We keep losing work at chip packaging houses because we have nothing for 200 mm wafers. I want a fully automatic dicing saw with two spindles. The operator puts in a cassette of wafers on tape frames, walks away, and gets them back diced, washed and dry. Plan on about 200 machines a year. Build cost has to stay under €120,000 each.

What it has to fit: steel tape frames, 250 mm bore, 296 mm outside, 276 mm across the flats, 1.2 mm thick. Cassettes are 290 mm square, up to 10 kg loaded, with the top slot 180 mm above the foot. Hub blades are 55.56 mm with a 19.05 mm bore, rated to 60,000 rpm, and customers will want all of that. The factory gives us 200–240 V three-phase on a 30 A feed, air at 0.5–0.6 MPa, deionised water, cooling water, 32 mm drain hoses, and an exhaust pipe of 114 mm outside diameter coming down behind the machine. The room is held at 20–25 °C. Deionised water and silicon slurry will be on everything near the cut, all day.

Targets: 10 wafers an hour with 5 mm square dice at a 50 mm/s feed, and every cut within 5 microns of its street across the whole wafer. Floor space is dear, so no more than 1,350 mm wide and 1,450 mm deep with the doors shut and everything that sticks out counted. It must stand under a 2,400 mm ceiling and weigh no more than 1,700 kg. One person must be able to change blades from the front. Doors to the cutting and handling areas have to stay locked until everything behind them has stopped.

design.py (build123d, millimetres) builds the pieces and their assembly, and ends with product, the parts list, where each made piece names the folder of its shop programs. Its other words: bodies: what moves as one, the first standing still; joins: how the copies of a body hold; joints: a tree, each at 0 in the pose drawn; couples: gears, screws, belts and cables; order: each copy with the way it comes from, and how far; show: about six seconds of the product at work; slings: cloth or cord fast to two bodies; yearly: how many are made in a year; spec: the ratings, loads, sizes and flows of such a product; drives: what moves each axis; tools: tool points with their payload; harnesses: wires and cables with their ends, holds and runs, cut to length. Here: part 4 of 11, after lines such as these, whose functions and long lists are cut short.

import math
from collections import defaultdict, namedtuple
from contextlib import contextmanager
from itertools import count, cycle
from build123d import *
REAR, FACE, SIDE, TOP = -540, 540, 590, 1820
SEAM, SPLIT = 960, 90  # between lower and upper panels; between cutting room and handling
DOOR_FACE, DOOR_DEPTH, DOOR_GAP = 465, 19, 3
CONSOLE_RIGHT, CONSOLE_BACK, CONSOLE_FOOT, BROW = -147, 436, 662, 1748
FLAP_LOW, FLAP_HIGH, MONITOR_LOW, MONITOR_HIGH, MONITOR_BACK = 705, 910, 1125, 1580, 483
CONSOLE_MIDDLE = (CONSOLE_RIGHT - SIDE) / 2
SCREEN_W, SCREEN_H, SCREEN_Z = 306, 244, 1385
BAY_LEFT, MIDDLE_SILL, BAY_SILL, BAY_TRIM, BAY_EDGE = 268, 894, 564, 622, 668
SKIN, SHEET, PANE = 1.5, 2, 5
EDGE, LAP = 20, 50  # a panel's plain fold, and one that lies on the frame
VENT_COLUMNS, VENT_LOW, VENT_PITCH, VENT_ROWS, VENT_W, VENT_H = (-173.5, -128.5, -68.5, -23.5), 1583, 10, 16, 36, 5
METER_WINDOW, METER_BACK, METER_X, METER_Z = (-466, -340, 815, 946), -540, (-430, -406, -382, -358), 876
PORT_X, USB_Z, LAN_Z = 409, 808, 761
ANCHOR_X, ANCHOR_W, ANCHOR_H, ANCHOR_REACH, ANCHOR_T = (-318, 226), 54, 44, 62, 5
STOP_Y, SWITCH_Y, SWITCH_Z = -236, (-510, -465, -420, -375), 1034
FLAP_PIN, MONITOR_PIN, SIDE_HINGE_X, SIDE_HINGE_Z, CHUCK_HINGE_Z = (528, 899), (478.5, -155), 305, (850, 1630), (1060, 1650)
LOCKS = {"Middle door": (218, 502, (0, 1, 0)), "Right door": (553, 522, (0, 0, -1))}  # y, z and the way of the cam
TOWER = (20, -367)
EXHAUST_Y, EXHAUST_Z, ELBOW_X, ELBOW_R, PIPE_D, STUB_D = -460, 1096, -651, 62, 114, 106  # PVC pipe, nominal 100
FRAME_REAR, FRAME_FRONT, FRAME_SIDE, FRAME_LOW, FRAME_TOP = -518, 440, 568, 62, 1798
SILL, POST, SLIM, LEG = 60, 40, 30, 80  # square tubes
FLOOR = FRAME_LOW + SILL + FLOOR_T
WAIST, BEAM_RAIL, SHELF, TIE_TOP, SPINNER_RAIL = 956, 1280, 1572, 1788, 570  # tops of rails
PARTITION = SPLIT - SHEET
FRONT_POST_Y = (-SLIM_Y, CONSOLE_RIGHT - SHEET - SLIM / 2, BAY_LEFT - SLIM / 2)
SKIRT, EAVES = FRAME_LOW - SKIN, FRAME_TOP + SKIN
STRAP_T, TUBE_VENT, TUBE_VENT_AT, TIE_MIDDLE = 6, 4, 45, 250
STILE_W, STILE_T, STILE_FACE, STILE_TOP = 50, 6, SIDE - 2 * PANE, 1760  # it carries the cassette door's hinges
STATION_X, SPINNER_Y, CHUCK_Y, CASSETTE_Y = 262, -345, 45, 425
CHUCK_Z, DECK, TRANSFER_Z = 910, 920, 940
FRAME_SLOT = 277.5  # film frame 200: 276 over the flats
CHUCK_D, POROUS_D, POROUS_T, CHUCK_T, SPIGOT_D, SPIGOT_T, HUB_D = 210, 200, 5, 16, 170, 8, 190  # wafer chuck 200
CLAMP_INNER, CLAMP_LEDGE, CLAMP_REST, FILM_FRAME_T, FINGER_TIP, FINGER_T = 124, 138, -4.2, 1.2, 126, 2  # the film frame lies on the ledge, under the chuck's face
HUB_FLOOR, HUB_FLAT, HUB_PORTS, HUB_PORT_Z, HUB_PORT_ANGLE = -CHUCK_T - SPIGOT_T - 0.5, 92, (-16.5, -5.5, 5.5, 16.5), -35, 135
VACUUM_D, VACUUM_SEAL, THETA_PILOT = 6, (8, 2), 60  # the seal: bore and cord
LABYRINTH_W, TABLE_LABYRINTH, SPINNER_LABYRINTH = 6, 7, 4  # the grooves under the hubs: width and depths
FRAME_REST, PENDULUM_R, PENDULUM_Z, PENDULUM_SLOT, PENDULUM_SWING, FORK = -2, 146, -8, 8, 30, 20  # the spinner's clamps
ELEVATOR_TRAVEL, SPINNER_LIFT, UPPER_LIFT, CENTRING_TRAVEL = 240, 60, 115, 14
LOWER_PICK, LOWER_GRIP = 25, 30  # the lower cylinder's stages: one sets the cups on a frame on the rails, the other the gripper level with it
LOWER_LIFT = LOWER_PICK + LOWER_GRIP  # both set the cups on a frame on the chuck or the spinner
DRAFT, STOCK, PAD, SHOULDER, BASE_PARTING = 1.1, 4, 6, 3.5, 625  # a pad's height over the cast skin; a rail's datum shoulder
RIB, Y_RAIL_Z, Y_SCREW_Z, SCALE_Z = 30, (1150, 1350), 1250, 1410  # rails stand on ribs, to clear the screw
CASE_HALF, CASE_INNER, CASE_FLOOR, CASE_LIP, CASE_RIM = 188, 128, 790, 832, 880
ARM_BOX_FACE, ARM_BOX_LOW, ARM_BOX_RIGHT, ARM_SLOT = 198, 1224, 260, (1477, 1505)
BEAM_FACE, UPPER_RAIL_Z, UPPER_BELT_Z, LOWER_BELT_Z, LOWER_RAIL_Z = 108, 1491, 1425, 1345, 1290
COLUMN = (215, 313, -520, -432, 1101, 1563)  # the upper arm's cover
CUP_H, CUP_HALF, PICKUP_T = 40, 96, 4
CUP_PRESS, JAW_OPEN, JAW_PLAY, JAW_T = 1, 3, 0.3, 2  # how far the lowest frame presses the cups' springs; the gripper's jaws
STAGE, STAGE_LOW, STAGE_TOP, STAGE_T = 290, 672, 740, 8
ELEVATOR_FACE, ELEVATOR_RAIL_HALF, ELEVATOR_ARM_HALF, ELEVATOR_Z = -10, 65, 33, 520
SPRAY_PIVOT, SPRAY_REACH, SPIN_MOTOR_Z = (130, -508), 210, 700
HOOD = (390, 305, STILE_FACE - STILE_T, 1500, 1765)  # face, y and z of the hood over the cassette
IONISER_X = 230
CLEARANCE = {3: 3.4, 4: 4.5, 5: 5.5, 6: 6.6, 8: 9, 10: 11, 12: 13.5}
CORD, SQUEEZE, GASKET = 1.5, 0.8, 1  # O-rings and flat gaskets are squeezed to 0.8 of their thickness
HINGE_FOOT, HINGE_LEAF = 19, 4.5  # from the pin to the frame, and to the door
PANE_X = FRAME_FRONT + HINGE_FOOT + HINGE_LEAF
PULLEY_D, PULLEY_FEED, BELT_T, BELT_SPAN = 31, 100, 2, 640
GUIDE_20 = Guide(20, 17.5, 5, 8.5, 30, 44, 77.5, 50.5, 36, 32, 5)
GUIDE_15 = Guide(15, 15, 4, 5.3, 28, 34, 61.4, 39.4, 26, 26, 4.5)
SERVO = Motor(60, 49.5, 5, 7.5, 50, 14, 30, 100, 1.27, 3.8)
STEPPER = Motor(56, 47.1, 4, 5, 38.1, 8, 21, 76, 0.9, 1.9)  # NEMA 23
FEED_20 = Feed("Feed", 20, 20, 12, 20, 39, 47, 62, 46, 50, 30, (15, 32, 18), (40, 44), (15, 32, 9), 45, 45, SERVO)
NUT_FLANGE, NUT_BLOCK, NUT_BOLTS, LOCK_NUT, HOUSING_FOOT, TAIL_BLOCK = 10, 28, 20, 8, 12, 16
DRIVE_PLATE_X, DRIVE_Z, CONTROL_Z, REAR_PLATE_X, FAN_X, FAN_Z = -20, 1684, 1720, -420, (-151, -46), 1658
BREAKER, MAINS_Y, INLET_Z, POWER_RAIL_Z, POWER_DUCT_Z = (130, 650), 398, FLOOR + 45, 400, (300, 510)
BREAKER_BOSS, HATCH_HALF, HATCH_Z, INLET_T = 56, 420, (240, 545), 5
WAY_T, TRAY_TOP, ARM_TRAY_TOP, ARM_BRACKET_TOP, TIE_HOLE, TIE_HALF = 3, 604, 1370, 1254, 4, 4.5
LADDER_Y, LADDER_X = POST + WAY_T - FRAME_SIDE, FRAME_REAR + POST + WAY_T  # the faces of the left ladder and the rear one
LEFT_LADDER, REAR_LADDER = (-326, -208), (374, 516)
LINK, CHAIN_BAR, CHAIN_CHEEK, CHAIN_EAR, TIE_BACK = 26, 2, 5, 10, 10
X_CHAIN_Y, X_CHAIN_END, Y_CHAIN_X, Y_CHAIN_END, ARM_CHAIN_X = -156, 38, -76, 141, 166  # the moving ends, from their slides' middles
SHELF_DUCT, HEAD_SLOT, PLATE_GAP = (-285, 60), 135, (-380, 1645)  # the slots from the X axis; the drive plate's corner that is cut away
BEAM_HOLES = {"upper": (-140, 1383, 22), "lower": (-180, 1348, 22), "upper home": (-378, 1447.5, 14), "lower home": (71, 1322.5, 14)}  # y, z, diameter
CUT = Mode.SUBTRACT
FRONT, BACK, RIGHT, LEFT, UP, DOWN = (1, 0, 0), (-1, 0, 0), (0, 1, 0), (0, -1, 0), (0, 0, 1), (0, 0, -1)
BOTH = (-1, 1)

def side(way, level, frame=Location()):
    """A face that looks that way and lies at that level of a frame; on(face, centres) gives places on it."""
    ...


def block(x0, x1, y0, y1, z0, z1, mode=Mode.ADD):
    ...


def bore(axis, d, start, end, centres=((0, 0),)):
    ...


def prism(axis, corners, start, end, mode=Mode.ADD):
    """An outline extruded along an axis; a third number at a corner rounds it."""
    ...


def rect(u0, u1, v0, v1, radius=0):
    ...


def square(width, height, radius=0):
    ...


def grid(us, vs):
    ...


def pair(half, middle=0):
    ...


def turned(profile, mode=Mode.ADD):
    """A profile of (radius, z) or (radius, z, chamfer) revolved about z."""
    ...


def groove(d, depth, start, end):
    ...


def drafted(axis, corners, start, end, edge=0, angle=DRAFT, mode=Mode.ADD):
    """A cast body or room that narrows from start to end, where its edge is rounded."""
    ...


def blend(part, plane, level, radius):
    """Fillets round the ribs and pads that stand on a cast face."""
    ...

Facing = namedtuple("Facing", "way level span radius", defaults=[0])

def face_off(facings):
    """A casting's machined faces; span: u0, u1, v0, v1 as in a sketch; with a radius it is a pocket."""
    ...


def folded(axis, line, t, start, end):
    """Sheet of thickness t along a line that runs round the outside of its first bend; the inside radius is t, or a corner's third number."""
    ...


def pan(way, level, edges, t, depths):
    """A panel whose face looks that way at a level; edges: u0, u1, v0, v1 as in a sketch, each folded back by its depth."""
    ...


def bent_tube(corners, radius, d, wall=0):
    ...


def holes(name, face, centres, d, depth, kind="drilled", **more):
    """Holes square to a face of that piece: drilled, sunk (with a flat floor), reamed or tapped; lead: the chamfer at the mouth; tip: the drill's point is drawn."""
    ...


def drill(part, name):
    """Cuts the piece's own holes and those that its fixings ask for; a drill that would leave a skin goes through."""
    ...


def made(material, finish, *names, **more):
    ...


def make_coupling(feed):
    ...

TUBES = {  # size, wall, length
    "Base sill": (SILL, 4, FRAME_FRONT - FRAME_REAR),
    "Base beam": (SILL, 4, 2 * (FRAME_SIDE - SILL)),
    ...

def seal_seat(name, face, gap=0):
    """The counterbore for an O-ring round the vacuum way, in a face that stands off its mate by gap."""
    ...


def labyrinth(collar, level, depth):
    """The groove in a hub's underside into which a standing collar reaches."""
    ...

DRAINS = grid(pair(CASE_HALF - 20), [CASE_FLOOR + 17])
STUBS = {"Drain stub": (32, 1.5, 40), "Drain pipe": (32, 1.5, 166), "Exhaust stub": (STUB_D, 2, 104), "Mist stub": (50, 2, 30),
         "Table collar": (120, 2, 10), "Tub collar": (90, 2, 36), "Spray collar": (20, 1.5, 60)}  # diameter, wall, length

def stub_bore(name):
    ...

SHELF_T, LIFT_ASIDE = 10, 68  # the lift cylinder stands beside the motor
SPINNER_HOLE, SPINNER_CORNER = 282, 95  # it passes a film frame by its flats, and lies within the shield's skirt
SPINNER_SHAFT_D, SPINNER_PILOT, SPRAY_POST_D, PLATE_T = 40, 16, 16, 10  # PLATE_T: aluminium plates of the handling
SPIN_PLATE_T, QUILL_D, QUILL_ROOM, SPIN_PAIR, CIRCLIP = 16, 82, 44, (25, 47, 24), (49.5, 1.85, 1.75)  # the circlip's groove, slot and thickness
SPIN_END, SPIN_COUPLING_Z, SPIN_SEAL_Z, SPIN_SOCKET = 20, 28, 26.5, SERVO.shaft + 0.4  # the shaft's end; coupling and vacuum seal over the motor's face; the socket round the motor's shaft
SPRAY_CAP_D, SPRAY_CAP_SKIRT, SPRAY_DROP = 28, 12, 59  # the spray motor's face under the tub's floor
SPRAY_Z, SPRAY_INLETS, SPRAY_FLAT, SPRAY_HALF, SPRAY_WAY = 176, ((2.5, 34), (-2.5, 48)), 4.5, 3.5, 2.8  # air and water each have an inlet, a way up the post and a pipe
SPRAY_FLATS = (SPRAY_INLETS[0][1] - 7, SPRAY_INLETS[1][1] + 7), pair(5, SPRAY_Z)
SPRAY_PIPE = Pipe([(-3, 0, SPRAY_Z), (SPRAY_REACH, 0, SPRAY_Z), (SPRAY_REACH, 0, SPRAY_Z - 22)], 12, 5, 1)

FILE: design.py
def make_spray_post():
    radius, foot, top = SPRAY_POST_D / 2, 4, SPRAY_Z + 10
    with BuildPart() as part:
        turned([(0, foot), (radius, foot, 0.5), (radius, top, 0.5), (0, top)])
        for span in SPRAY_FLATS:
            block(SPRAY_FLAT, radius, *pair(radius), *span, CUT)
        holes("Spray post", side(DOWN, foot), [(0, 0)], STEPPER.shaft, STEPPER.reach - 3, "reamed")
        for y, z in SPRAY_INLETS:
            holes("Spray post", side(UP, top), [(0, math.copysign(SPRAY_HALF, y))], SPRAY_WAY, top + 1 - z)  # the pipe and its set screw close it
        holes("Spray post", side(FRONT, SPRAY_FLAT), grid(pair(SPRAY_HALF), [SPRAY_Z]), SPRAY_PIPE.d + 0.1, SPRAY_FLAT - SPRAY_PIPE.corners[0][0], "sunk")
        drill(part, "Spray post")
    return part.part


def make_spray_nozzle():
    """Round the pipes' ends: the air jet breaks up the water jet in the mixing room, and drives the drops through the throat."""
    with BuildPart() as part:
        prism("z", square(10, 16, 4), -7, 6)
        turned([(0, -14), (2.5, -14), (4.5, -7), (0, -7)])
        bore("z", SPRAY_PIPE.d + 0.1, 0, 6, grid([0], pair(SPRAY_HALF)))
        for y, d in zip(pair(SPRAY_HALF - 0.8), (0.7, 1.2)):  # orifices for water and air
            bore("z", d, -2, 0, [(0, y)])
        turned([(0, -14), (1.5, -14), (1.5, -7), (3.6, -3), (3.6, -2), (0, -2)], CUT)
    return part.part


def make_spray_cap():
    """Its skirt hangs over the collar, and sheds what runs down the post."""
    inner, skirt, outer = SPRAY_POST_D / 2 + 0.03, STUBS["Spray collar"][0] / 2 + 2, SPRAY_CAP_D / 2
    with BuildPart() as part:
        turned([(skirt, -SPRAY_CAP_SKIRT), (outer, -SPRAY_CAP_SKIRT, 0.5), (outer, 8, 4), (inner, 8), (inner, 0), (skirt, 0)])
    return part.part


def make_spray_pipe():
    with BuildPart() as part:
        bent_tube(*SPRAY_PIPE)
        bore("z", SPRAY_PIPE.d / 2, SPRAY_Z - SPRAY_PIPE.d, SPRAY_Z)
    return part.part


def make_spin_motor_plate():
    with BuildPart() as part:
        prism("z", rect(-42, 42, -42, LIFT_ASIDE + 24, 6), 0, SPIN_PLATE_T)
        holes("Spin motor plate", side(DOWN, 0), [(0, 0)], SERVO.spigot, SPIN_PLATE_T, "reamed")  # centres both the motor and the quill
        drill(part, "Spin motor plate")
    return part.part


SPIN_HUB_LOW = -CHUCK_T - SPIGOT_T - 10
SPIN_FACE = SPIN_MOTOR_Z - (CHUCK_Z - SPINNER_LIFT)  # the motor's, from the table's
SPIN_SHAFT_LOW, SPIN_PAIR_TOP, QUILL_TOP = SPIN_FACE + SPIN_SEAL_Z - 3, SPIN_HUB_LOW - 17, SPIN_HUB_LOW - 2
SPIN_PAIR_LOW = SPIN_PAIR_TOP - SPIN_PAIR[2]
SPIN_THREAD, SPIN_JOURNAL = SPIN_PAIR_LOW - LOCK_NUT - 2, SPIN_PAIR[0] + 0.01  # the bearings' seat is k5


def make_spinner_quill():
    """It stands on the motor's plate, and carries the table's bearings close under the hub."""
    foot, outer, pilot, seat = SPIN_FACE + SPIN_PLATE_T, QUILL_D / 2, SERVO.spigot / 2 - 0.015, SPIN_PAIR[1] / 2
    d, length = FEED_20.coupling
    with BuildPart() as part:
        turned([(QUILL_ROOM / 2, foot - 4), (pilot, foot - 4, 0.5), (pilot, foot), (outer, foot, 0.5), (outer, QUILL_TOP, 3), (seat, QUILL_TOP, 1), (seat, SPIN_PAIR_LOW), (seat - 3, SPIN_PAIR_LOW),
                (seat - 3, SPIN_THREAD), (QUILL_ROOM / 2, SPIN_THREAD - 3)])
        bore("z", CIRCLIP[0], SPIN_PAIR_TOP, SPIN_PAIR_TOP + CIRCLIP[1])
        holes("Spinner quill", side(FRONT, outer), [(0.34 * d, SPIN_FACE + SPIN_COUPLING_Z + length / 4 + 3.5)], 6, outer - 12)  # for the key of the coupling's upper hub
        drill(part, "Spinner quill")
    return part.part


def make_spinner_coupling():
    with BuildPart() as part:
        add(make_coupling(FEED_20._replace(end=SPIN_END)))
        bore("z", SPIN_END + 6, *pair(5))  # inside its bellows
    return part.part


def make_spinner_lock_nut():
    d = SPIN_PAIR[0]
    with BuildPart() as part:
        turned([(d / 2, 0), (d / 2 + 5.5, 0, 0.5), (d / 2 + 5.5, LOCK_NUT, 2), (d / 2, LOCK_NUT)])
        with PolarLocations(d / 2 + 5.5, 4):
            Box(4, 5, 2 * LOCK_NUT, mode=CUT)  # for the tubular spanner
    return part.part


def make_spinner_shaft():
    """Its end stands free round the motor's shaft, on which an O-ring seals the vacuum."""
    name, seat, radius, pilot = "Spinner shaft", SPIN_FACE + SERVO.reach + 1.5 - SPIN_SHAFT_LOW, SPINNER_SHAFT_D / 2, SPINNER_PILOT / 2 - 0.02
    major, journal, flange = SPIN_PAIR[0] / 2, SPIN_JOURNAL / 2, SPIN_PAIR_TOP + 3
    with BuildPart() as part:
        turned([(0, SPIN_SHAFT_LOW), (SPIN_END / 2, SPIN_SHAFT_LOW, 0.5), (SPIN_END / 2, SPIN_THREAD), (major - 1.2, SPIN_THREAD), (major, SPIN_THREAD + 1.2), (major, SPIN_PAIR_LOW), (journal, SPIN_PAIR_LOW), (journal, SPIN_PAIR_TOP),
                (major + 2.5, SPIN_PAIR_TOP), (major + 2.5, flange), (radius, flange, 0.5), (radius, SPIN_HUB_LOW, 0.5), (pilot, SPIN_HUB_LOW), (pilot, HUB_FLOOR, 0.5), (0, HUB_FLOOR)])
        groove(SPIN_PAIR[0], 1.1, SPIN_PAIR_LOW - 1.5, SPIN_PAIR_LOW + 1.5)  # the thread's relief
        holes(name, side(DOWN, SPIN_SHAFT_LOW), [(0, 0)], SPIN_SOCKET, seat, "sunk")
        holes(name, side(UP, HUB_FLOOR), [(0, 0)], VACUUM_D, HUB_FLOOR - SPIN_SHAFT_LOW)
        bore("z", SERVO.shaft + 2 * SQUEEZE * CORD, *pair(1, SPIN_FACE + SPIN_SEAL_Z))
        seal_seat(name, side(UP, HUB_FLOOR), 0.5)
        drill(part, name)
    return part.part


def make_spinner_hub():
    """Four arms carry the film frame, each with a fork for a clamp."""
    name, tip = "Spinner hub", PENDULUM_R + 6
    with BuildPart() as part:
        with BuildSketch(Plane.XY.offset(SPIN_HUB_LOW)) as plan:
            Circle(HUB_D / 2)
            for angle in (45, 135):
                Rectangle(2 * tip, FORK, rotation=angle)
            fillet([corner for corner in plan.vertices() if Vector(corner).length < HUB_D / 2 + 1], 12)
        extrude(amount=-CHUCK_T - SPIN_HUB_LOW)
        with BuildSketch(Plane.XY.offset(-CHUCK_T)), PolarLocations(tip - 12, 4, 45):
            Rectangle(24, FORK)
        extrude(amount=CHUCK_T + FRAME_REST)
        with BuildSketch(), PolarLocations(tip + 1.7, 4, 45):
            SlotCenterToCenter(20, PENDULUM_SLOT)
        extrude(amount=SPIN_HUB_LOW, mode=CUT)
        bore("z", SPIGOT_D, HUB_FLOOR, 0)
        labyrinth("Tub collar", SPIN_HUB_LOW, SPINNER_LABYRINTH)
        holes(name, side(UP, HUB_FLOOR), [(0, 0)], SPINNER_PILOT, HUB_FLOOR - SPIN_HUB_LOW, "reamed")
        for angle in range(45, 360, 90):
            holes(name, side(RIGHT, FORK / 2, Rot(0, 0, angle)), [(PENDULUM_R, PENDULUM_Z)], 3, FORK, "reamed")
        drill(part, name)
    return part.part


def make_pendulum():
    """Round its pin: as the table spins the tail flies out, and the claw comes down on the film frame."""
    half = PENDULUM_SLOT / 2 - 0.2
    with BuildPart() as part:
        prism("y", [(-3.5, -20, 1), (4, -20, 1), (4, 10, 2), (-4, 14, 1), (-5.5, 11.5), (1, 7.5, 2.2), (-3.5, 0, 3)], -half, half)
        holes("Pendulum", side(RIGHT, half), [(0, 0)], 3.1, 2 * half, "reamed")
        drill(part, "Pendulum")
    return part.part


# ---------------------------------------------------------------- elevator: y = 0 is the cassette's middle

ELEVATOR_BACK = ELEVATOR_FACE + RIB + GUIDE_20.height


COLUMN_BACK, COLUMN_TOP, COLUMN_FOOT = ELEVATOR_FACE - 16, CASE_RIM - 8, FLOOR + 26
COLUMN_HALF, COLUMN_RIBS, COLUMN_RIB_T, COLUMN_SEATS, ELEVATOR_PLATE, ELEVATOR_PLATE_T, ELEVATOR_ARM_TIP = 93, 68, 18, (462, 818), (180, 160), 12, 380
COLUMN_FACINGS = [
    Facing(DOWN, FLOOR, (COLUMN_BACK - 120, ELEVATOR_FACE + 90, -105, 105)),
    Facing(FRONT, ELEVATOR_FACE + RIB + SHOULDER, (-105, 105, 400, CASE_RIM)),
    Facing(FRONT, ELEVATOR_FACE + RIB, (-ELEVATOR_RAIL_HALF - GUIDE_20.size / 2, 105, 400, CASE_RIM)),  # the left rail is the master
    Facing(FRONT, ELEVATOR_FACE, (-44, 44, 215, 775), 9),
]


def column_casting():
    skin, sole, toe, heel = ELEVATOR_FACE + STOCK, FLOOR - 3 * STOCK, ELEVATOR_FACE + 68, COLUMN_BACK - 100
    (inner, outer), brow, wide = pair(COLUMN_RIB_T / 2, COLUMN_RIBS / 2), COLUMN_TOP - 70, COLUMN_HALF - 6
    half = [(inner, COLUMN_FOOT, 5), (inner, brow, 5), (outer, brow, 5), (outer, COLUMN_FOOT, 5), (wide, COLUMN_FOOT, 5), (wide, sole, 5)]
    with BuildPart() as part:
        drafted("x", rect(*pair(COLUMN_HALF), sole - STOCK, COLUMN_TOP, 5), COLUMN_BACK, toe)
        prism("y", [(skin, TOP), (skin, COLUMN_FOOT, 12), (toe, COLUMN_FOOT - 2), (toe, TOP)], *pair(SIDE), CUT)
        for y in pair(ELEVATOR_RAIL_HALF + 2):
            drafted("x", rect(*pair(15, y), *COLUMN_SEATS, 8), skin, ELEVATOR_FACE + RIB + SHOULDER + STOCK, angle=2)
        blend(part, Plane.YZ, skin, 5)
        with BuildPart():  # the heel, and two ribs that rise from it
            drafted("x", half + [(-y, z, r) for y, z, r in half[::-1]], COLUMN_BACK, heel)
            prism("y", [(heel, COLUMN_FOOT + 10), (COLUMN_BACK - 10, COLUMN_TOP), (heel, COLUMN_TOP)], *pair(SIDE), CUT)
        blend(part, Plane.YZ, COLUMN_BACK, 3)
        prism("y", [(heel, 0), (heel, FLOOR - 3), (COLUMN_BACK, FLOOR - 5.5), (toe, FLOOR - 3), (toe, 0)], *pair(SIDE), CUT)  # the sole's stock, drafted both ways
    return part.part


def make_elevator_column():
    with BuildPart() as part:
        add(column_casting())
        face_off(COLUMN_FACINGS)
        holes("Elevator column", side(FRONT, ELEVATOR_FACE + STOCK), [(0, COLUMN_TOP - 40)], 25, ELEVATOR_FACE + STOCK - COLUMN_BACK)  # for a shackle
        drill(part, "Elevator column")
    return part.part


def make_elevator_carriage():
    width, height = ELEVATOR_PLATE
    with BuildPart() as part:
        prism("x", rect(*pair(width / 2), *pair(height / 2, ELEVATOR_Z), 4), ELEVATOR_BACK, ELEVATOR_BACK + ELEVATOR_PLATE_T)
        drill(part, "Elevator carriage")
    return part.part


def make_elevator_arm():
    rear, low, high = ELEVATOR_BACK + ELEVATOR_PLATE_T, ELEVATOR_Z - 50, ELEVATOR_Z + 80
    with BuildPart() as part:
        prism("y", [(rear, low), (rear, high), (100, high, 14), (125, STAGE_LOW), (ELEVATOR_ARM_TIP, STAGE_LOW), (ELEVATOR_ARM_TIP, STAGE_LOW - 22), (110, low, 20)], *pair(PLATE_T / 2))
        drill(part, "Elevator arm")
    return part.part


def make_stage_floor():
    with BuildPart() as part:
        prism("z", square(STAGE, STAGE, 2), 0, STAGE_T)
        drill(part, "Stage floor")
    return part.part


def make_stage_wall():
    height = STAGE_TOP - STAGE_LOW - 2 * STAGE_T
    with BuildPart() as part:
        block(STAGE / 2 - 15, STAGE / 2, *pair(STAGE / 2), 0, height)
        block(0, FRAME_SLOT / 2, *pair(STAGE), *pair(2, height / 2), CUT)  # slot for one film frame 200 under inspection
        drill(part, "Stage wall")
    return part.part


def make_cassette_plate():
    with BuildPart() as part:
        prism("z", square(STAGE, STAGE, 2), -STAGE_T, 0)
        for x in pair(65):
            prism("z", rect(*pair(22, x), -45, 45, 12), -STAGE_T, 0, CUT)
        prism("z", rect(*pair(PICKUP_SPINE[0] / 2 + 12), *pair(12, -STAGE / 2), 9), -STAGE_T, 0, CUT)  # for the gripper at the inspection slot
        drill(part, "Cassette plate")
    return part.part


def make_cassette_locator():
    with BuildPart() as part:
        turned([(0, -7), (5.04, -7, 0.6), (5.04, 0), (10, 0), (10, 10, 2), (0, 10)])
    return part.part


# ---------------------------------------------------------------- transfer arms

ARM_MOTORS = {"upper": (-470, UPPER_BELT_Z), "lower": (-420, LOWER_BELT_Z)}
MOTOR_ROOMS, MOTOR_WALL = [rect(*pair(32, y), *pair(32, z), 9) for y, z in ARM_MOTORS.values()], BEAM_FACE - 6
ARM_BACK = BEAM_FACE + GUIDE_15.height
BELT_RUN = (PULLEY_D + BELT_T) / 2
UPPER_PICKUP, LOWER_PICKUP = (round(CHUCK_Z + CLAMP_REST + FILM_FRAME_T) - CUP_PRESS + lift + CUP_H for lift in (UPPER_LIFT, LOWER_LIFT))  # undersides, raised
FIXED_JAW = TRANSFER_Z - JAW_PLAY - (LOWER_PICKUP - LOWER_GRIP)  # its top, from the pickup plate
LOWER_RAM_END = 1107  # with the gripper down, its arm clears the upper arm's shield
TONGUE_W, TONGUE_T, TONGUE_TIP, TONGUE_LUG, TONGUE_LUG_T = 30, 16, 300, 30, 5
SHIELD_D, PICKUP_SPINE, PICKUP_BAR, LOWER_ARM_W, LOWER_ARM_T = 290, (40, 250), 18, 56, 5


def make_arm_beam():
    with BuildPart() as part:
        block(PARTITION, BEAM_FACE, -FRAME_SIDE, ARM_BOX_RIGHT - SHEET, BEAM_RAIL - POST, SHELF - 2)
        for room in MOTOR_ROOMS:
            prism("x", room, PARTITION, MOTOR_WALL, CUT)
        holes("Arm beam", side(FRONT, BEAM_FACE), ARM_MOTORS.values(), STEPPER.spigot, BEAM_FACE - MOTOR_WALL, "reamed")
        for y, z, d in BEAM_HOLES.values():
            holes("Arm beam", side(FRONT, BEAM_FACE), [(y, z)], d, BEAM_FACE - PARTITION)  # for the hoses and cables
        drill(part, "Arm beam")
    return part.part


def make_arm_tray():
    """The upper arm's chain lies on it, and the lower arm's hangs under it."""
    low = ARM_TRAY_TOP - WAY_T
    with BuildPart() as part:
        folded("y", [(BEAM_FACE, low + 30), (BEAM_FACE, low), (ARM_BOX_FACE - 6, low)], WAY_T, -440, -40)
        prism("z", rect(BEAM_FACE - 10, BEAM_FACE + 14, *pair(16, BEAM_HOLES["upper"][0]), 4), low, low + 30, CUT)
        drill(part, "Arm tray")
    return part.part


def make_belt_clamp():
    """Round the middle of the belt's run; the belt's back bears on it."""
    with BuildPart() as part:
        prism("y", [(-20, BELT_T / 2), (-7.5, BELT_T / 2), (-7.5, -BELT_T / 2), (0, -BELT_T / 2), (0, 11), (-20, 11)], -20, 20)
        drill(part, "Belt clamp")
    return part.part


def make_belt_comb():
    with BuildPart() as part:
        block(-20, -0.5, -17, 17, -BELT_T / 2 - 6, -BELT_T / 2)
        for y in range(-10, 11, 5):  # for five teeth of the T5 belt
            prism("z", rect(-25, -6.6, *pair(1.4, y), 1.3), -BELT_T / 2 - 1.3, 0, CUT)
        drill(part, "Belt comb")
    return part.part


def make_upper_carriage():
    with BuildPart() as part:
        prism("x", rect(-25, 25, UPPER_BELT_Z + 7, UPPER_RAIL_Z + 20, 3), ARM_BACK, ARM_BACK + PLATE_T)
        drill(part, "Upper carriage")
    return part.part


def make_upper_tongue():
    """It reaches through the cover's slot to the column; its lug carries the chain's shoe."""
    half, (low, high), (lug_rear, lug_front), lug_end = TONGUE_W / 2, pair(TONGUE_T / 2, UPPER_RAIL_Z), pair(TONGUE_LUG / 2, ARM_CHAIN_X), -TIE_BACK - LINK + 6
    with BuildPart() as part:
        prism("z", [(ARM_BACK + PLATE_T, half), (ARM_BACK + PLATE_T, -half), (lug_rear, -half, 3.5), (lug_rear, lug_end, 3), (lug_front, lug_end, 3), (lug_front, -half, 3.5), (TONGUE_TIP, -half), (TONGUE_TIP, half)], low, high)
        block(ARM_BACK, TONGUE_TIP, lug_end, -half, low + TONGUE_LUG_T, high, CUT)  # the hoses pass over the lug
        drill(part, "Upper tongue")
    return part.part


def make_column_plate():
    rear, front, _, right, low, high = COLUMN
    with BuildPart() as part:
        block(rear + SKIN, front - SKIN, right - PLATE_T, right, low, high)
        drill(part, "Column plate")
    return part.part


def make_column_cover():
    rear, front, left, right, low, high = COLUMN
    with BuildPart() as part:
        folded("z", [(rear, right), (rear, left), (front, left), (front, right)], SKIN, low, high)
        prism("x", rect(-462, -441, *pair(12, UPPER_RAIL_Z), 4), rear, rear + SKIN, CUT)  # for the hoses
        drill(part, "Column cover")
    return part.part


def make_upper_arm():
    with BuildPart() as part:
        prism("z", rect(-22, 22, -128, 30, 5), 0, 10)
        drill(part, "Upper arm")
    return part.part


def make_splash_shield():
    with BuildPart() as part:
        prism("z", square(SHIELD_D, SHIELD_D, SPINNER_CORNER + (SHIELD_D - SPINNER_HOLE) / 2), 0, PICKUP_T)
        prism("z", rect(23, 37, -86, -44, 6), 0, PICKUP_T, CUT)  # for the vacuum hose
        drill(part, "Splash shield")
    return part.part


def make_shield_skirt():
    """With the upper arm down it stands 2 over the deck, and shuts the spinner's bowl."""
    half, height = SPINNER_HOLE / 2 + SHEET, UPPER_PICKUP + PICKUP_T - UPPER_LIFT - DECK - 2
    with BuildPart() as part:
        corners = [(x * half, y * half, SPINNER_CORNER) for x, y in ((-1, -1), (1, -1), (1, 1), (-1, 1))]
        folded("z", [(-half, -0.25), *corners, (-half, 0.25)], SHEET, -height, 0)
    return part.part


def make_pickup_plate():
    with BuildPart() as part:
        prism("z", square(*PICKUP_SPINE, 5), 0, PICKUP_T)
        for y in pair(CUP_HALF):
            prism("z", rect(*pair(CUP_HALF + PICKUP_BAR / 2), *pair(PICKUP_BAR / 2, y), 8), 0, PICKUP_T)
        drill(part, "Pickup plate")
    return part.part


def make_lower_carriage():
    with BuildPart() as part:
        prism("x", rect(-32, 32, LOWER_RAM_END + 17, LOWER_BELT_Z - 7, 3), ARM_BACK, ARM_BACK + PLATE_T)
        drill(part, "Lower carriage")
    return part.part


def make_arm_chain_bracket():
    """Round the top of its shelf, on the carriage's face."""
    with BuildPart() as part:
        folded("y", [(0, -26), (0, 0), (38, 0)], SHEET, -64, 32)
        drill(part, "Arm chain bracket")
    return part.part


def make_lower_arm():
    low = LOWER_PICKUP + PICKUP_T
    with BuildPart() as part:
        folded("y", [(ARM_BACK - 1, LOWER_RAM_END), (SPLIT + 6, LOWER_RAM_END, 1.5 * LOWER_ARM_T), (SPLIT + 6, low, 1.5 * LOWER_ARM_T), (STATION_X + 22, low)], LOWER_ARM_T, *pair(LOWER_ARM_W / 2))  # passes behind and under the upper arm
        drill(part, "Lower arm")
    return part.part


def make_arm_cover():
    left = -FRAME_SIDE - SHEET
    with BuildPart() as part:
        folded("z", [(SPLIT + 2, left), (ARM_BOX_FACE, left), (ARM_BOX_FACE, ARM_BOX_RIGHT), (SPLIT + 2, ARM_BOX_RIGHT)], SHEET, ARM_BOX_LOW, SHELF - 1)
        prism("x", rect(-476, 240, *ARM_SLOT, 3), ARM_BOX_FACE - SHEET, ARM_BOX_FACE, CUT)
        drill(part, "Arm cover")
    return part.part


# ---------------------------------------------------------------- boxes and plates for electrics and utilities

def make_drive_shelf():
    with BuildPart() as part:
        block(FRAME_REAR, PARTITION, LADDER_Y + 1, FRAME_SIDE - POST - 1, SHELF, SHELF + SHEET)
        folded("y", [(PARTITION, SHELF), (ARM_BOX_FACE + 2, SHELF), (ARM_BOX_FACE + 2, BROW - 2)], SHEET, FRONT_POST_Y[1] - 14, BAY_LEFT)
        ways = [rect(LEFT_LADDER[0] - 12, LEFT_LADDER[1] + 4, -SIDE, -445, 10), rect(LADDER_X, -415, REAR_LADDER[0], REAR_LADDER[1], 10), rect(-5, 44, -472, -436, 10)]
        for way in ways + [rect(-190, -105, *pair(16, y), 12) for y in pair(HEAD_SLOT, CHUCK_Y)]:  # from both ladders, to the arms and to both heads
            prism("z", way, SHELF, SHELF + SHEET, CUT)
        drill(part, "Drive shelf")
    return part.part


def make_drive_plate():
    with BuildPart() as part:
        folded("y", [(DRIVE_PLATE_X, TIE_TOP), (DRIVE_PLATE_X, SHELF + SHEET), (DRIVE_PLATE_X + 26, SHELF + SHEET)], SHEET, -500, 500)
        prism("x", rect(-SIDE, PLATE_GAP[0], SHELF - 20, PLATE_GAP[1], 10), *pair(30, DRIVE_PLATE_X), CUT)  # the cables to the front pass here
        drill(part, "Drive plate")
    return part.part


def make_fan_bracket():
    """Round the middle of its outer lower edge."""
    half, height = (FAN_X[1] - FAN_X[0]) / 2, FAN_Z - SHELF - SHEET
    with BuildPart() as part:
        folded("x", [(0, height + 70), (0, 0), (24, 0)], SHEET, *pair(half + 50))
        bore("y", 76, 0, SHEET, grid(pair(half), [height]))
        drill(part, "Fan bracket")
    return part.part


def make_computer_box():
    left, right = -FRAME_SIDE - SHEET, FRONT_POST_Y[1] - SLIM / 2
    with BuildPart() as part:
        folded("x", [(left, TIE_TOP - 3), (left, SHELF + 2), (right, SHELF + 2), (right, TIE_TOP - 3)], SHEET, SPLIT + 2, FRAME_FRONT - SLIM - 2)
        block(SPLIT + 2, CONSOLE_BACK - 5, left, -FRAME_SIDE, SHELF + 6, TIE_TOP - 3)
        drill(part, "Computer box")
    return part.part


def make_rear_plate(name, hand):
    with BuildPart() as part:
        pan(FRONT, REAR_PLATE_X, (*sorted((hand * 60, hand * (FRAME_SIDE - POST))), FLOOR, 760), SHEET, (92, 92, 40, 0))
        block(FRAME_REAR, FRAME_REAR + 42, *pair(60 + SHEET), FLOOR, FLOOR + 2 * INLET_T, CUT)  # over the inlet plate's foot
        if hand < 0:
            prism("x", rect(-510, -428, 560, 680, 12), REAR_PLATE_X - SHEET, REAR_PLATE_X, CUT)  # the hoses go through to the tray
        drill(part, name)
    return part.part


INLETS = {"coolant out": -470, "coolant in": -410, "water": -265, "air": -89}


DRIP_PAN, DRIP_PAN_FLOOR, DRIP_PAN_RIM, DRIP_PAN_FRONT, DRIP_DRAIN_Y, LEAK_LANE = (-523, -236), FLOOR + 20, FLOOR + 62, REAR_PLATE_X - 6, -335, -372  # under the water's units
DRIP_DRAIN = (DRIP_DRAIN_Y, DRIP_PAN_FLOOR + 2 + stub_bore("Drain stub") / 2)  # the sensor is wet before the drain runs


def make_drip_pan():
    """The inlet plate is its rear wall."""
    left, right = DRIP_PAN
    with BuildPart() as part:
        folded("x", [(left, DRIP_PAN_RIM), (left, DRIP_PAN_FLOOR - SHEET), (right, DRIP_PAN_FLOOR - SHEET), (right, DRIP_PAN_RIM)], SHEET, FRAME_REAR + INLET_T, DRIP_PAN_FRONT)
    return part.part


def make_drip_pan_wall():
    with BuildPart() as part:
        prism("x", rect(*DRIP_PAN, DRIP_PAN_FLOOR - SHEET, DRIP_PAN_RIM, 2), DRIP_PAN_FRONT, DRIP_PAN_FRONT + SHEET)
    return part.part


def make_inlet_plate():
    with BuildPart() as part:
        folded("y", [(FRAME_REAR, FLOOR + 80), (FRAME_REAR, FLOOR), (FRAME_REAR + 40, FLOOR)], INLET_T, DRIP_PAN[0] - 1, 440)
        bore("x", stub_bore("Drain stub"), FRAME_REAR, FRAME_REAR + INLET_T, [DRIP_DRAIN])
        bore("x", STUBS["Drain pipe"][0] + 0.2, FRAME_REAR, FRAME_REAR + INLET_T, [(0, INLET_Z)])
        drill(part, "Inlet plate")
    return part.part


def make_meter_box():
    left, right, low, _ = METER_WINDOW
    with BuildPart() as part:
        pan(RIGHT, METER_BACK + SHEET, (left - 3, right + 3, low - 4, WAIST - STRAP_T), SHEET, (49, 49, 49, 49))
        drill(part, "Meter box")
    return part.part


BOARD, BOARD_T, BOARD_HOLES = (110, 80, 3), 1.6, grid(pair(50), pair(35))


def make_sensor_board():
    with BuildPart() as part:
        prism("z", square(*BOARD), 0, BOARD_T)
        drill(part, "Sensor board")
    return part.part


def make_standoff():
    """Its barbs snap into the plate and the board."""
    pin, top = CLEARANCE[3] / 2, 10 + BOARD_T
    with BuildPart() as part:
        turned([(0, -SHEET - 3), (1.2, -SHEET - 3), (pin + 0.3, -SHEET), (pin, -SHEET), (pin, 0), (3, 0), (3, 10), (pin, 10), (pin, top), (pin + 0.3, top), (1.2, top + 3), (0, top + 3)])
        for low, high in ((-6, 3), (7, top + 4)):
            block(-0.5, 0.5, -4, 4, low, high, CUT)
    return part.part


def make_cassette_hood():
    face, left, right, low, high = HOOD
    with BuildPart() as part:
        folded("y", [(SPLIT, low - 24), (SPLIT, low + SHEET), (face - 56, low + SHEET), (face - SHEET, low + 61), (face - SHEET, high - SHEET), (SPLIT, high - SHEET), (SPLIT, high + 21)], SHEET, left + SHEET, right - SHEET)
        bore("z", 110, low, low + SHEET, [(IONISER_X, CASSETTE_Y)])  # ioniser's outlet
        with BuildSketch(Plane.XY.offset(high)), Locations((IONISER_X, CASSETTE_Y)), GridLocations(3 * VENT_PITCH / 2, 0, 8, 1):
            SlotOverall(160, 8, rotation=90)  # its intake
        extrude(amount=-SHEET, mode=CUT)
        drill(part, "Cassette hood")
    return part.part


def make_hood_cheek():
    face, _, _, low, high = HOOD
    with BuildPart() as part:
        prism("y", [(SPLIT, low), (face - 55, low, 4), (face, low + 60, 4), (face, high, 4), (SPLIT, high)], 0, SHEET)
        drill(part, "Hood cheek")
    return part.part


# ---------------------------------------------------------------- skin

PANEL_PINS = (-440, -215, 10)  # the roof's screws; under the outer two, screw heads on the waist over which the upper panels hook
REAR_PINS = pair(350)
LAP_Y, LAP_X = SIDE - LAP + 11, REAR + LAP - 11
RIGHT_END = SPLIT - 4


def post_notches(hand, low, high, *spans):
    for x0, x1 in ((REAR + 2 * SKIN, FRAME_REAR + POST + 1), (PARTITION - POST - 1, SPLIT - 2 * SKIN), *spans):
        block(x0, x1, hand * (FRAME_SIDE + 1), hand * (SIDE - LAP), low, high, CUT)


def anchor_notches(hand):
    for x in ANCHOR_X:
        block(*pair(ANCHOR_W / 2 + 1, x), hand * (SIDE - 2 * SKIN), hand * (SIDE - LAP), SKIRT, FRAME_LOW, CUT)


def make_left_lower_panel():
    with BuildPart() as part:
        pan(LEFT, -SIDE, (REAR, CONSOLE_BACK - 4, SKIRT, WAIST + SKIN), SKIN, (EDGE, EDGE, LAP, LAP))
        post_notches(-1, WAIST, SEAM, (PARTITION - 5, SPLIT), (FRAME_FRONT - SLIM - 1, FRAME_FRONT))
        anchor_notches(-1)
        for window in (rect(*METER_WINDOW, 2), rect(*pair(8.1, PORT_X), *pair(15.6, USB_Z)), rect(*pair(8.1, PORT_X), *pair(12.1, LAN_Z))):
            prism("y", window, -SIDE, SKIN - SIDE, CUT)
        drill(part, "Left lower panel")
    return part.part


def make_upper_panel(name, hand):
    with BuildPart() as part:
        pan((0, hand, 0), hand * SIDE, (REAR, SPLIT if hand < 0 else RIGHT_END, SEAM, EAVES), SKIN, (EDGE, EDGE, LAP, LAP))
        post_notches(hand, SEAM, SEAM + SKIN)
        bore("z", 7.5, SEAM, SEAM + SKIN, grid(PANEL_PINS[::2], [hand * LAP_Y]))
        with BuildSketch(Plane.XZ.offset(-hand * SIDE)):
            with Locations(*grid(VENT_COLUMNS, [VENT_LOW + k * VENT_PITCH for k in range(VENT_ROWS)])):
                SlotOverall(VENT_W, VENT_H)
        extrude(amount=SKIN, both=True, mode=CUT)
        drill(part, name)
    return part.part

def make_right_lower_panel():
    with BuildPart() as part:
        pan(RIGHT, SIDE, (REAR, RIGHT_END, SKIRT, WAIST + SKIN), SKIN, (EDGE, EDGE, LAP, LAP))
        post_notches(1, WAIST, SEAM)
        anchor_notches(1)
        drill(part, "Right lower panel")
    return part.part


def make_bay_panel():
    with BuildPart() as part:
        pan(RIGHT, SIDE, (RIGHT_END + DOOR_GAP, FRAME_FRONT + 3, SKIRT, BAY_EDGE), SKIN, (EDGE, EDGE, LAP, LAP))
        anchor_notches(1)
        block(SIDE_HINGE_X - 2 - STILE_W, SIDE_HINGE_X, SIDE - LAP, STILE_FACE + 1, BAY_EDGE - SKIN, BAY_EDGE, CUT)
        drill(part, "Bay panel")
    return part.part


def make_rear_lower_panel():
    with BuildPart() as part:
        pan(BACK, REAR, (*pair(FRAME_SIDE), SKIRT, WAIST + SKIN), SKIN, (EDGE, EDGE, LAP, LAP))
        for s, z in grid(BOTH, (SKIRT, WAIST - SKIN)):
            block(REAR, REAR + LAP, s * (FRAME_SIDE - POST - 1), s * SIDE, z, z + 2 * SKIN, CUT)
        inlets = [rect(*span, *pair(30, INLET_Z), 5) for span in ((-495, 35), pair(30, MAINS_Y))]
        bore("x", STUBS["Drain pipe"][0] + 6, REAR, REAR + SKIN, [(CHUCK_Y + y, z) for y, z in DRAINS])  # the hoses are joined outside
        bore("x", BREAKER_BOSS + 4, REAR, REAR + SKIN, [BREAKER])
        for window in (*inlets, rect(*pair(HATCH_HALF), *HATCH_Z, 2)):
            prism("x", window, REAR, REAR + SKIN, CUT)
        drill(part, "Rear lower panel")
    return part.part


def make_service_cover():
    """Over the filters, regulators, valves and circuit protectors; its folds stand in the opening."""
    face, low, high = REAR - SKIN, HATCH_Z[0] + 1, HATCH_Z[1] - 1
    with BuildPart() as part:
        folded("y", [(face + 15, low), (face, low), (face, high), (face + 15, high)], SKIN, *pair(HATCH_HALF - 2))
        prism("x", rect(*pair(HATCH_HALF + EDGE), low + 2 * SKIN, high - 2 * SKIN, 3), face, REAR)
        drill(part, "Service cover")
    return part.part


def make_rear_upper_panel():
    with BuildPart() as part:
        pan(BACK, REAR, (*pair(FRAME_SIDE), SEAM, EAVES), SKIN, (EDGE, EDGE, LAP, LAP))
        for s, z in grid(BOTH, (SEAM, EAVES - 2 * SKIN)):
            block(REAR, REAR + LAP, s * (FRAME_SIDE - POST - 1), s * SIDE, z, z + 2 * SKIN, CUT)
        bore("z", 7.5, SEAM, SEAM + SKIN, grid([LAP_X], REAR_PINS))
        bore("x", STUB_D + 8, REAR, REAR + SKIN, [(EXHAUST_Y, EXHAUST_Z)])
        drill(part, "Rear upper panel")
    return part.part


def make_roof():
    with BuildPart() as part:
        prism("z", rect(REAR + EDGE, SPLIT, *pair(SIDE - EDGE), 3), EAVES, EAVES + SKIN)
        bore("z", 16.2, EAVES, EAVES + SKIN, [TOWER])
        drill(part, "Roof")
    return part.part


def make_side_window():
    with BuildPart() as part:
        prism("y", rect(SPLIT + 2, CONSOLE_BACK - 2, SEAM, TIE_TOP, 2), PANE - SIDE, 2 * PANE - SIDE)
        drill(part, "Side window")
    return part.part


def make_window_angle():
    with BuildPart() as part:
        folded("x", [(0, 27), (0, 0), (42, 0)], SHEET, -158, 158)
        drill(part, "Window angle")
    return part.part


CHIN = [(CONSOLE_BACK, CONSOLE_FOOT), (498, CONSOLE_FOOT, 40), (FACE - 11, FLAP_LOW - 6)]


def make_console_cheek(recess):
    with BuildPart() as part:
        prism("y", [*CHIN, (FACE - 11, FLAP_HIGH - 16), (FACE - 20, FLAP_HIGH - 9), (FACE - 20, FLAP_HIGH), (FACE, FLAP_HIGH), (FACE, MONITOR_LOW - 2), (recess, MONITOR_LOW - 2), (recess, MONITOR_HIGH + 2), (FACE, MONITOR_HIGH + 2),
                    (FACE, TOP, 20), (SPLIT + 2, TOP), (SPLIT + 2, BROW), (CONSOLE_BACK, BROW)], 0, SHEET)
    return part.part


CONSOLE_INSIDE = (SHEET - SIDE, CONSOLE_RIGHT - SHEET)


def make_console_hood():
    with BuildPart() as part:
        folded("y", [(SPLIT + 2, TOP - 18), (SPLIT + 2, TOP), (FACE, TOP, 20 - SHEET), (FACE, MONITOR_HIGH + 2), (FRAME_FRONT + SHEET, MONITOR_HIGH + 2)], SHEET, *CONSOLE_INSIDE)
        drill(part, "Console hood")
    return part.part


def make_console_fascia():
    lip = FLAP_PIN[0] - HINGE_FOOT  # the flap's hinges stand on it
    with BuildPart() as part:
        folded("y", [(FRAME_FRONT + SHEET, MONITOR_LOW - 2), (FACE, MONITOR_LOW - 2), (FACE, FLAP_HIGH), (lip, FLAP_HIGH), (lip, FLAP_HIGH - 40)], SHEET, *CONSOLE_INSIDE)
        bore("x", 22.3, FACE - SHEET, FACE, [(STOP_Y, SWITCH_Z)])
        bore("x", 16.2, FACE - SHEET, FACE, grid(SWITCH_Y, [SWITCH_Z]))
        drill(part, "Console fascia")
    return part.part


def make_console_chin():
    with BuildPart() as part:
        folded("y", [(FRAME_FRONT + SHEET, CONSOLE_FOOT), (*CHIN[1][:2], CHIN[1][2] - SHEET), CHIN[2]], SHEET, *CONSOLE_INSIDE)
    return part.part


def make_console_back():
    with BuildPart() as part:
        block(FRAME_FRONT, FRAME_FRONT + SHEET, *CONSOLE_INSIDE, CONSOLE_FOOT, BROW)
        block(FRAME_FRONT, FRAME_FRONT + SHEET, FRONT_POST_Y[0] + 10, FRONT_POST_Y[1], SPINNER_RAIL - 10, CONSOLE_FOOT)  # guards the spinner's drive behind the left door
        prism("x", rect(*pair(165, CONSOLE_MIDDLE), *pair(30, SWITCH_Z), 10), FRAME_FRONT, FRAME_FRONT + SHEET, CUT)  # to reach the switches
        drill(part, "Console back")
    return part.part


def make_meter_flap():
    inner = FLAP_PIN[0] + HINGE_LEAF
    with BuildPart() as part:
        prism("x", rect(-SIDE, CONSOLE_RIGHT, FLAP_LOW, FLAP_PIN[1] + 5, 2), inner, inner + PANE)
        drill(part, "Meter flap")
    return part.part


def make_monitor_housing():
    with BuildPart() as part:
        pan(FRONT, FACE, (-SIDE, CONSOLE_RIGHT, MONITOR_LOW, MONITOR_HIGH), SHEET, (FACE - MONITOR_BACK,) * 4)
        prism("x", rect(*pair(SCREEN_W / 2, CONSOLE_MIDDLE), *pair(SCREEN_H / 2, SCREEN_Z), 1), FACE - SHEET, FACE, CUT)
        drill(part, "Monitor housing")
    return part.part


def make_monitor_back():
    low, high = MONITOR_LOW + SHEET, MONITOR_HIGH - SHEET
    with BuildPart() as part:
        folded("y", [(MONITOR_BACK + 24, low), (MONITOR_BACK, low), (MONITOR_BACK, high), (MONITOR_BACK + 24, high)], SHEET, *pair((SIDE + CONSOLE_RIGHT) / 2 - SHEET - 0.5, CONSOLE_MIDDLE))
        bore("x", 30, MONITOR_BACK, MONITOR_BACK + SHEET, grid(pair(110, CONSOLE_MIDDLE), (low + 25, high - 25)))  # for the key and the cables
        drill(part, "Monitor back")
    return part.part


def make_monitor_hinge_bar():
    with BuildPart() as part:
        block(FRAME_FRONT + SHEET, MONITOR_PIN[0] - HINGE_FOOT, MONITOR_PIN[1] - 42, MONITOR_PIN[1] + 3, MONITOR_LOW + 50, MONITOR_HIGH - 50)
        drill(part, "Monitor hinge bar")
    return part.part


LOWER_DOORS = {  # left edge, right edge, top, the side of its hinges, their heights
    "Left door": (-SIDE, CONSOLE_RIGHT - 1, CONSOLE_FOOT - DOOR_GAP, 1, (190, 500)),
    "Middle door": (CONSOLE_RIGHT + 2, BAY_LEFT - 1, MIDDLE_SILL - DOOR_GAP, -1, (260, 610)),
    "Right door": (BAY_LEFT + 2, SIDE, BAY_SILL - DOOR_GAP, -1, (190, 440)),
}


def make_lower_door(name):
    left, right, top, hand, heights = LOWER_DOORS[name]
    with BuildPart() as part:
        pan(FRONT, DOOR_FACE, (left, right, SKIRT, top), SKIN, (DOOR_DEPTH,) * 4)
        for z in heights:
            block(FRAME_FRONT, DOOR_FACE - 4, *pair(SKIN, right if hand > 0 else left), *pair(22, z), CUT)
        if name in LOCKS:
            bore("x", 16.2, DOOR_FACE - SKIN, DOOR_FACE, [LOCKS[name][:2]])
    return part.part


def make_lock_keeper():
    post = FRAME_FRONT - DOOR_FACE
    with BuildPart() as part:
        folded("y", [(14, -14.5), (23.5, -14.5), (31, post + SKIN), (44, post + SKIN)], SKIN, -14, 14)
    return part.part


def make_bay_sill():
    with BuildPart() as part:
        folded("y", [(FRAME_FRONT + 4, BAY_SILL), (PANE_X + PANE, BAY_SILL), (PANE_X + PANE, BAY_TRIM - DOOR_GAP), (FRAME_FRONT + 4, BAY_TRIM - DOOR_GAP)], SKIN, BAY_LEFT + 2, SIDE)
        block(FRAME_FRONT - SLIM + 4, FRAME_FRONT + 4, BAY_LEFT + 2, FRAME_SIDE - SLIM - 2, BAY_SILL, BAY_SILL + SKIN)
        drill(part, "Bay sill")
    return part.part


MULLION, MULLION_SPAN = DOOR_FACE - FRAME_FRONT, (MIDDLE_SILL + 4, TIE_TOP - 1)
MULLION_AT = (FRAME_FRONT + MULLION / 2, FRONT_POST_Y[2])
DOOR_STOP, DOOR_STOP_FACE = 20, PANE_X - 0.2 - MULLION_AT[0]  # a fin to each side over the mullion's whole height, on which the doors shut
MULLION_HALF = [(MULLION / 2, MULLION / 2, 1), (DOOR_STOP_FACE, MULLION / 2, 0.4), (DOOR_STOP_FACE, DOOR_STOP, 0.5), (DOOR_STOP_FACE - SHEET, DOOR_STOP, 0.5), (DOOR_STOP_FACE - SHEET, MULLION / 2, 0.5), (-MULLION / 2, MULLION / 2, 3)]
MULLION_OUTLINE, MULLION_ROOM = MULLION_HALF + [(x, -y, r) for x, y, r in MULLION_HALF[::-1]], square(MULLION - 2 * SHEET, MULLION - 2 * SHEET, 1)


def make_mullion():
    x, y = MULLION_AT
    with BuildPart() as part:
        for corners, mode in ((MULLION_OUTLINE, Mode.ADD), (MULLION_ROOM, CUT)):
            prism("z", [(x + u, y + v, radius) for u, v, radius in corners], *MULLION_SPAN, mode)
        drill(part, "Mullion")
    return part.part


CHUCK_DOOR = (CONSOLE_RIGHT + 9, BAY_LEFT - SLIM)
CASSETTE_DOOR = (BAY_LEFT + 1, SIDE - PANE)


HINGE_BLOCK_W, HINGE_BLOCK_T, HINGE_BLOCK_H = 40, 27, 64


def make_hinge_block():
    with BuildPart() as part:
        prism("z", [(-HINGE_BLOCK_T, 0), (-5, 0), (-5, 3), (0, 3), (0, HINGE_BLOCK_W), (-HINGE_BLOCK_T, HINGE_BLOCK_W)], *pair(HINGE_BLOCK_H / 2))
        drill(part, "Hinge block")
    return part.part


def make_chuck_door():
    with BuildPart() as part:
        prism("x", rect(*CHUCK_DOOR, MIDDLE_SILL + 3, TIE_TOP - 2, 2), PANE_X, PANE_X + PANE)
        drill(part, "Chuck door")
    return part.part


def make_cassette_door():
    left, right = CASSETTE_DOOR
    with BuildPart() as part:
        folded("z", [(PANE_X + PANE, left), (PANE_X + PANE, right), (SIDE_HINGE_X + 1, right)], PANE, BAY_EDGE + 4, TIE_TOP - 2)
        block(PANE_X, PANE_X + PANE, left, right - 2 * PANE - 2, BAY_TRIM + 3, BAY_EDGE + 4)
        drill(part, "Cassette door")
    return part.part


def make_door_trim(span, low, height):
    face = PANE_X + PANE + SKIN
    with BuildPart() as part:
        folded("y", [(face, low + height), (face, low), (face - 16, low)], SKIN, *span)
    return part.part


def make_bay_window():
    with BuildPart() as part:
        prism("y", rect(SPLIT + 2, SIDE_HINGE_X - 1, BAY_EDGE + 4, TIE_TOP, 2), SIDE - 2 * PANE, SIDE - PANE)
        drill(part, "Bay window")
    return part.part


def make_roof_ledge():
    """On the console's cheek, under the roof pane's left edge."""
    with BuildPart() as part:
        folded("x", [(CONSOLE_RIGHT, TIE_TOP - EDGE), (CONSOLE_RIGHT, TIE_TOP), (CONSOLE_RIGHT + EDGE + 4, TIE_TOP)], SHEET, SPLIT + 5, PANE_X - 10)
        drill(part, "Roof ledge")
    return part.part


def make_roof_pane():
    with BuildPart() as part:
        prism("z", rect(SPLIT + 3, PANE_X + PANE, CONSOLE_RIGHT + 1, SIDE - PANE, 8), TIE_TOP, TIE_TOP + PANE)
        drill(part, "Roof pane")
    return part.part


# ---------------------------------------------------------------- parts list

PALE, DARK, STAINLESS, ANODISED = "#d2d2cb paint", "#41424d paint", "stainless steel", "aluminium"

made("mild steel S235", PALE, *TUBES, "Floor plate", "Leg pad", "Foot boss", "Waist strap", "Hinge stile", "Anchor tab", "Spinner shelf", "Service tray", "Left ladder", "Rear ladder")
made("cast iron GJL-300", "#8c9094 paint", "Base", "Bridge", "Elevator column")
made("cast iron GJL-300", "nickel", "X slide", "Y carriage", "Z slide")
made("steel DC01", PALE, "Left lower panel", "Left upper panel", "Right lower panel", "Right upper panel", "Bay panel", "Rear lower panel", "Service cover", "Rear upper panel", "Roof",
     *LOWER_DOORS, "Window angle", "Arm cover", "Computer box", "Drive shelf", "Fan bracket", "Cassette hood", "Hood cheek", "Meter box", "Lock keeper")
made("steel DC01", DARK, "Console left cheek", "Console right cheek", "Roof ledge", "Console hood", "Console fascia", "Console chin", "Console back", "Monitor housing", "Monitor back")
made("galvanised steel DX51D", "zinc steel", "Drive plate", "Power plate", "Utility plate")
made("stainless steel 304", STAINLESS, "Gutter", "Case front", "Case rear", "Drain stub", "Drain pipe", "Inlet plate", "Tunnel", "Exhaust box", "Exhaust box end", "Exhaust stub", "Left wing", "Right wing",
     "Room back", "Room ceiling", "Ceiling track", "Bellows clamp bar", "Bellows nut bar", "Drip pan", "Drip pan wall", "Partition", "Opening frame", "Curtain block", "Curtain pipe", "Air curtain cap", "Air curtain inlet", "Scrap pan", "Chuck deck", "Table cover", "Left seal plate",
     "Right seal plate", "Spinner tub", "Tub end", "Rear tub end", "Mist stub", "Table collar", "Room flange", "Spin motor plate",
     "Tub collar", "Spray collar", "Spray cap", "Spinner deck", "Drip strip", "Spray motor bracket", "Spray post", "Spray pipe", "Spinner shaft",
     "Chuck body", "Union stem", "Pendulum", "Clamp rod", "Notched clamp rod", "Clamp base", "Left clamp base", "Clamp finger", "Spindle hanger", "Spindle housing", "Nose cap", "Tail cap", "Water jacket", "Thrust spacer",
     "Cooler pipe", "Left cooler pipe", "Shower nozzle", "Column cover", "X chain bracket", "Y chain bracket", "Arm chain bracket")
made("stainless steel 304", "#b9ad96 paint", "Bay sill", "Chuck door trim", "Cassette door trim")
made("aluminium 6061-T6", ANODISED, "Feed motor housing", "Index motor housing", "Feed nut block", "Index nut block", "Feed tail block", "Index tail block", "Table end",
     "Table hub", "Microscope bracket", "Wheel cover", "Nozzle block", "Front centring rail", "Rear centring rail", "Spinner quill", "Spinner hub", "Spinner chuck body",
     "Elevator carriage", "Elevator arm", "Stage floor", "Stage wall", "Cassette plate", "Arm beam", "Belt clamp", "Belt comb", "Upper carriage", "Upper tongue", "Column plate",
     "Upper arm", "Lower carriage", "Monitor hinge bar", "Hinge block")
made("aluminium 5052-H32", ANODISED, "Pickup plate", "Lower arm", "Arm tray")
made("aluminium 6063-T6", PALE, "Mullion")
made("acrylic", "clear", "Side window", "Chuck door", "Cassette door", "Bay window", "Roof pane", "Splash shield", "Shield skirt")
made("acrylic", "#30313b plastic", "Meter flap")
made("acetal (POM)", "black plastic", "Cassette locator")
made("ceramic Al2O3", "#a39a88 plastic", "Porous plate")  # pressed from coarse grain, so that it stays porous
made("bronze CuSn12", "bronze", "Bearing sleeve")
made("free-cutting steel 11SMnPb30", "blackened steel", "Feed retainer", "Index retainer")
made("rubber NBR", "black rubber", "Tail gasket", "Stem gasket")
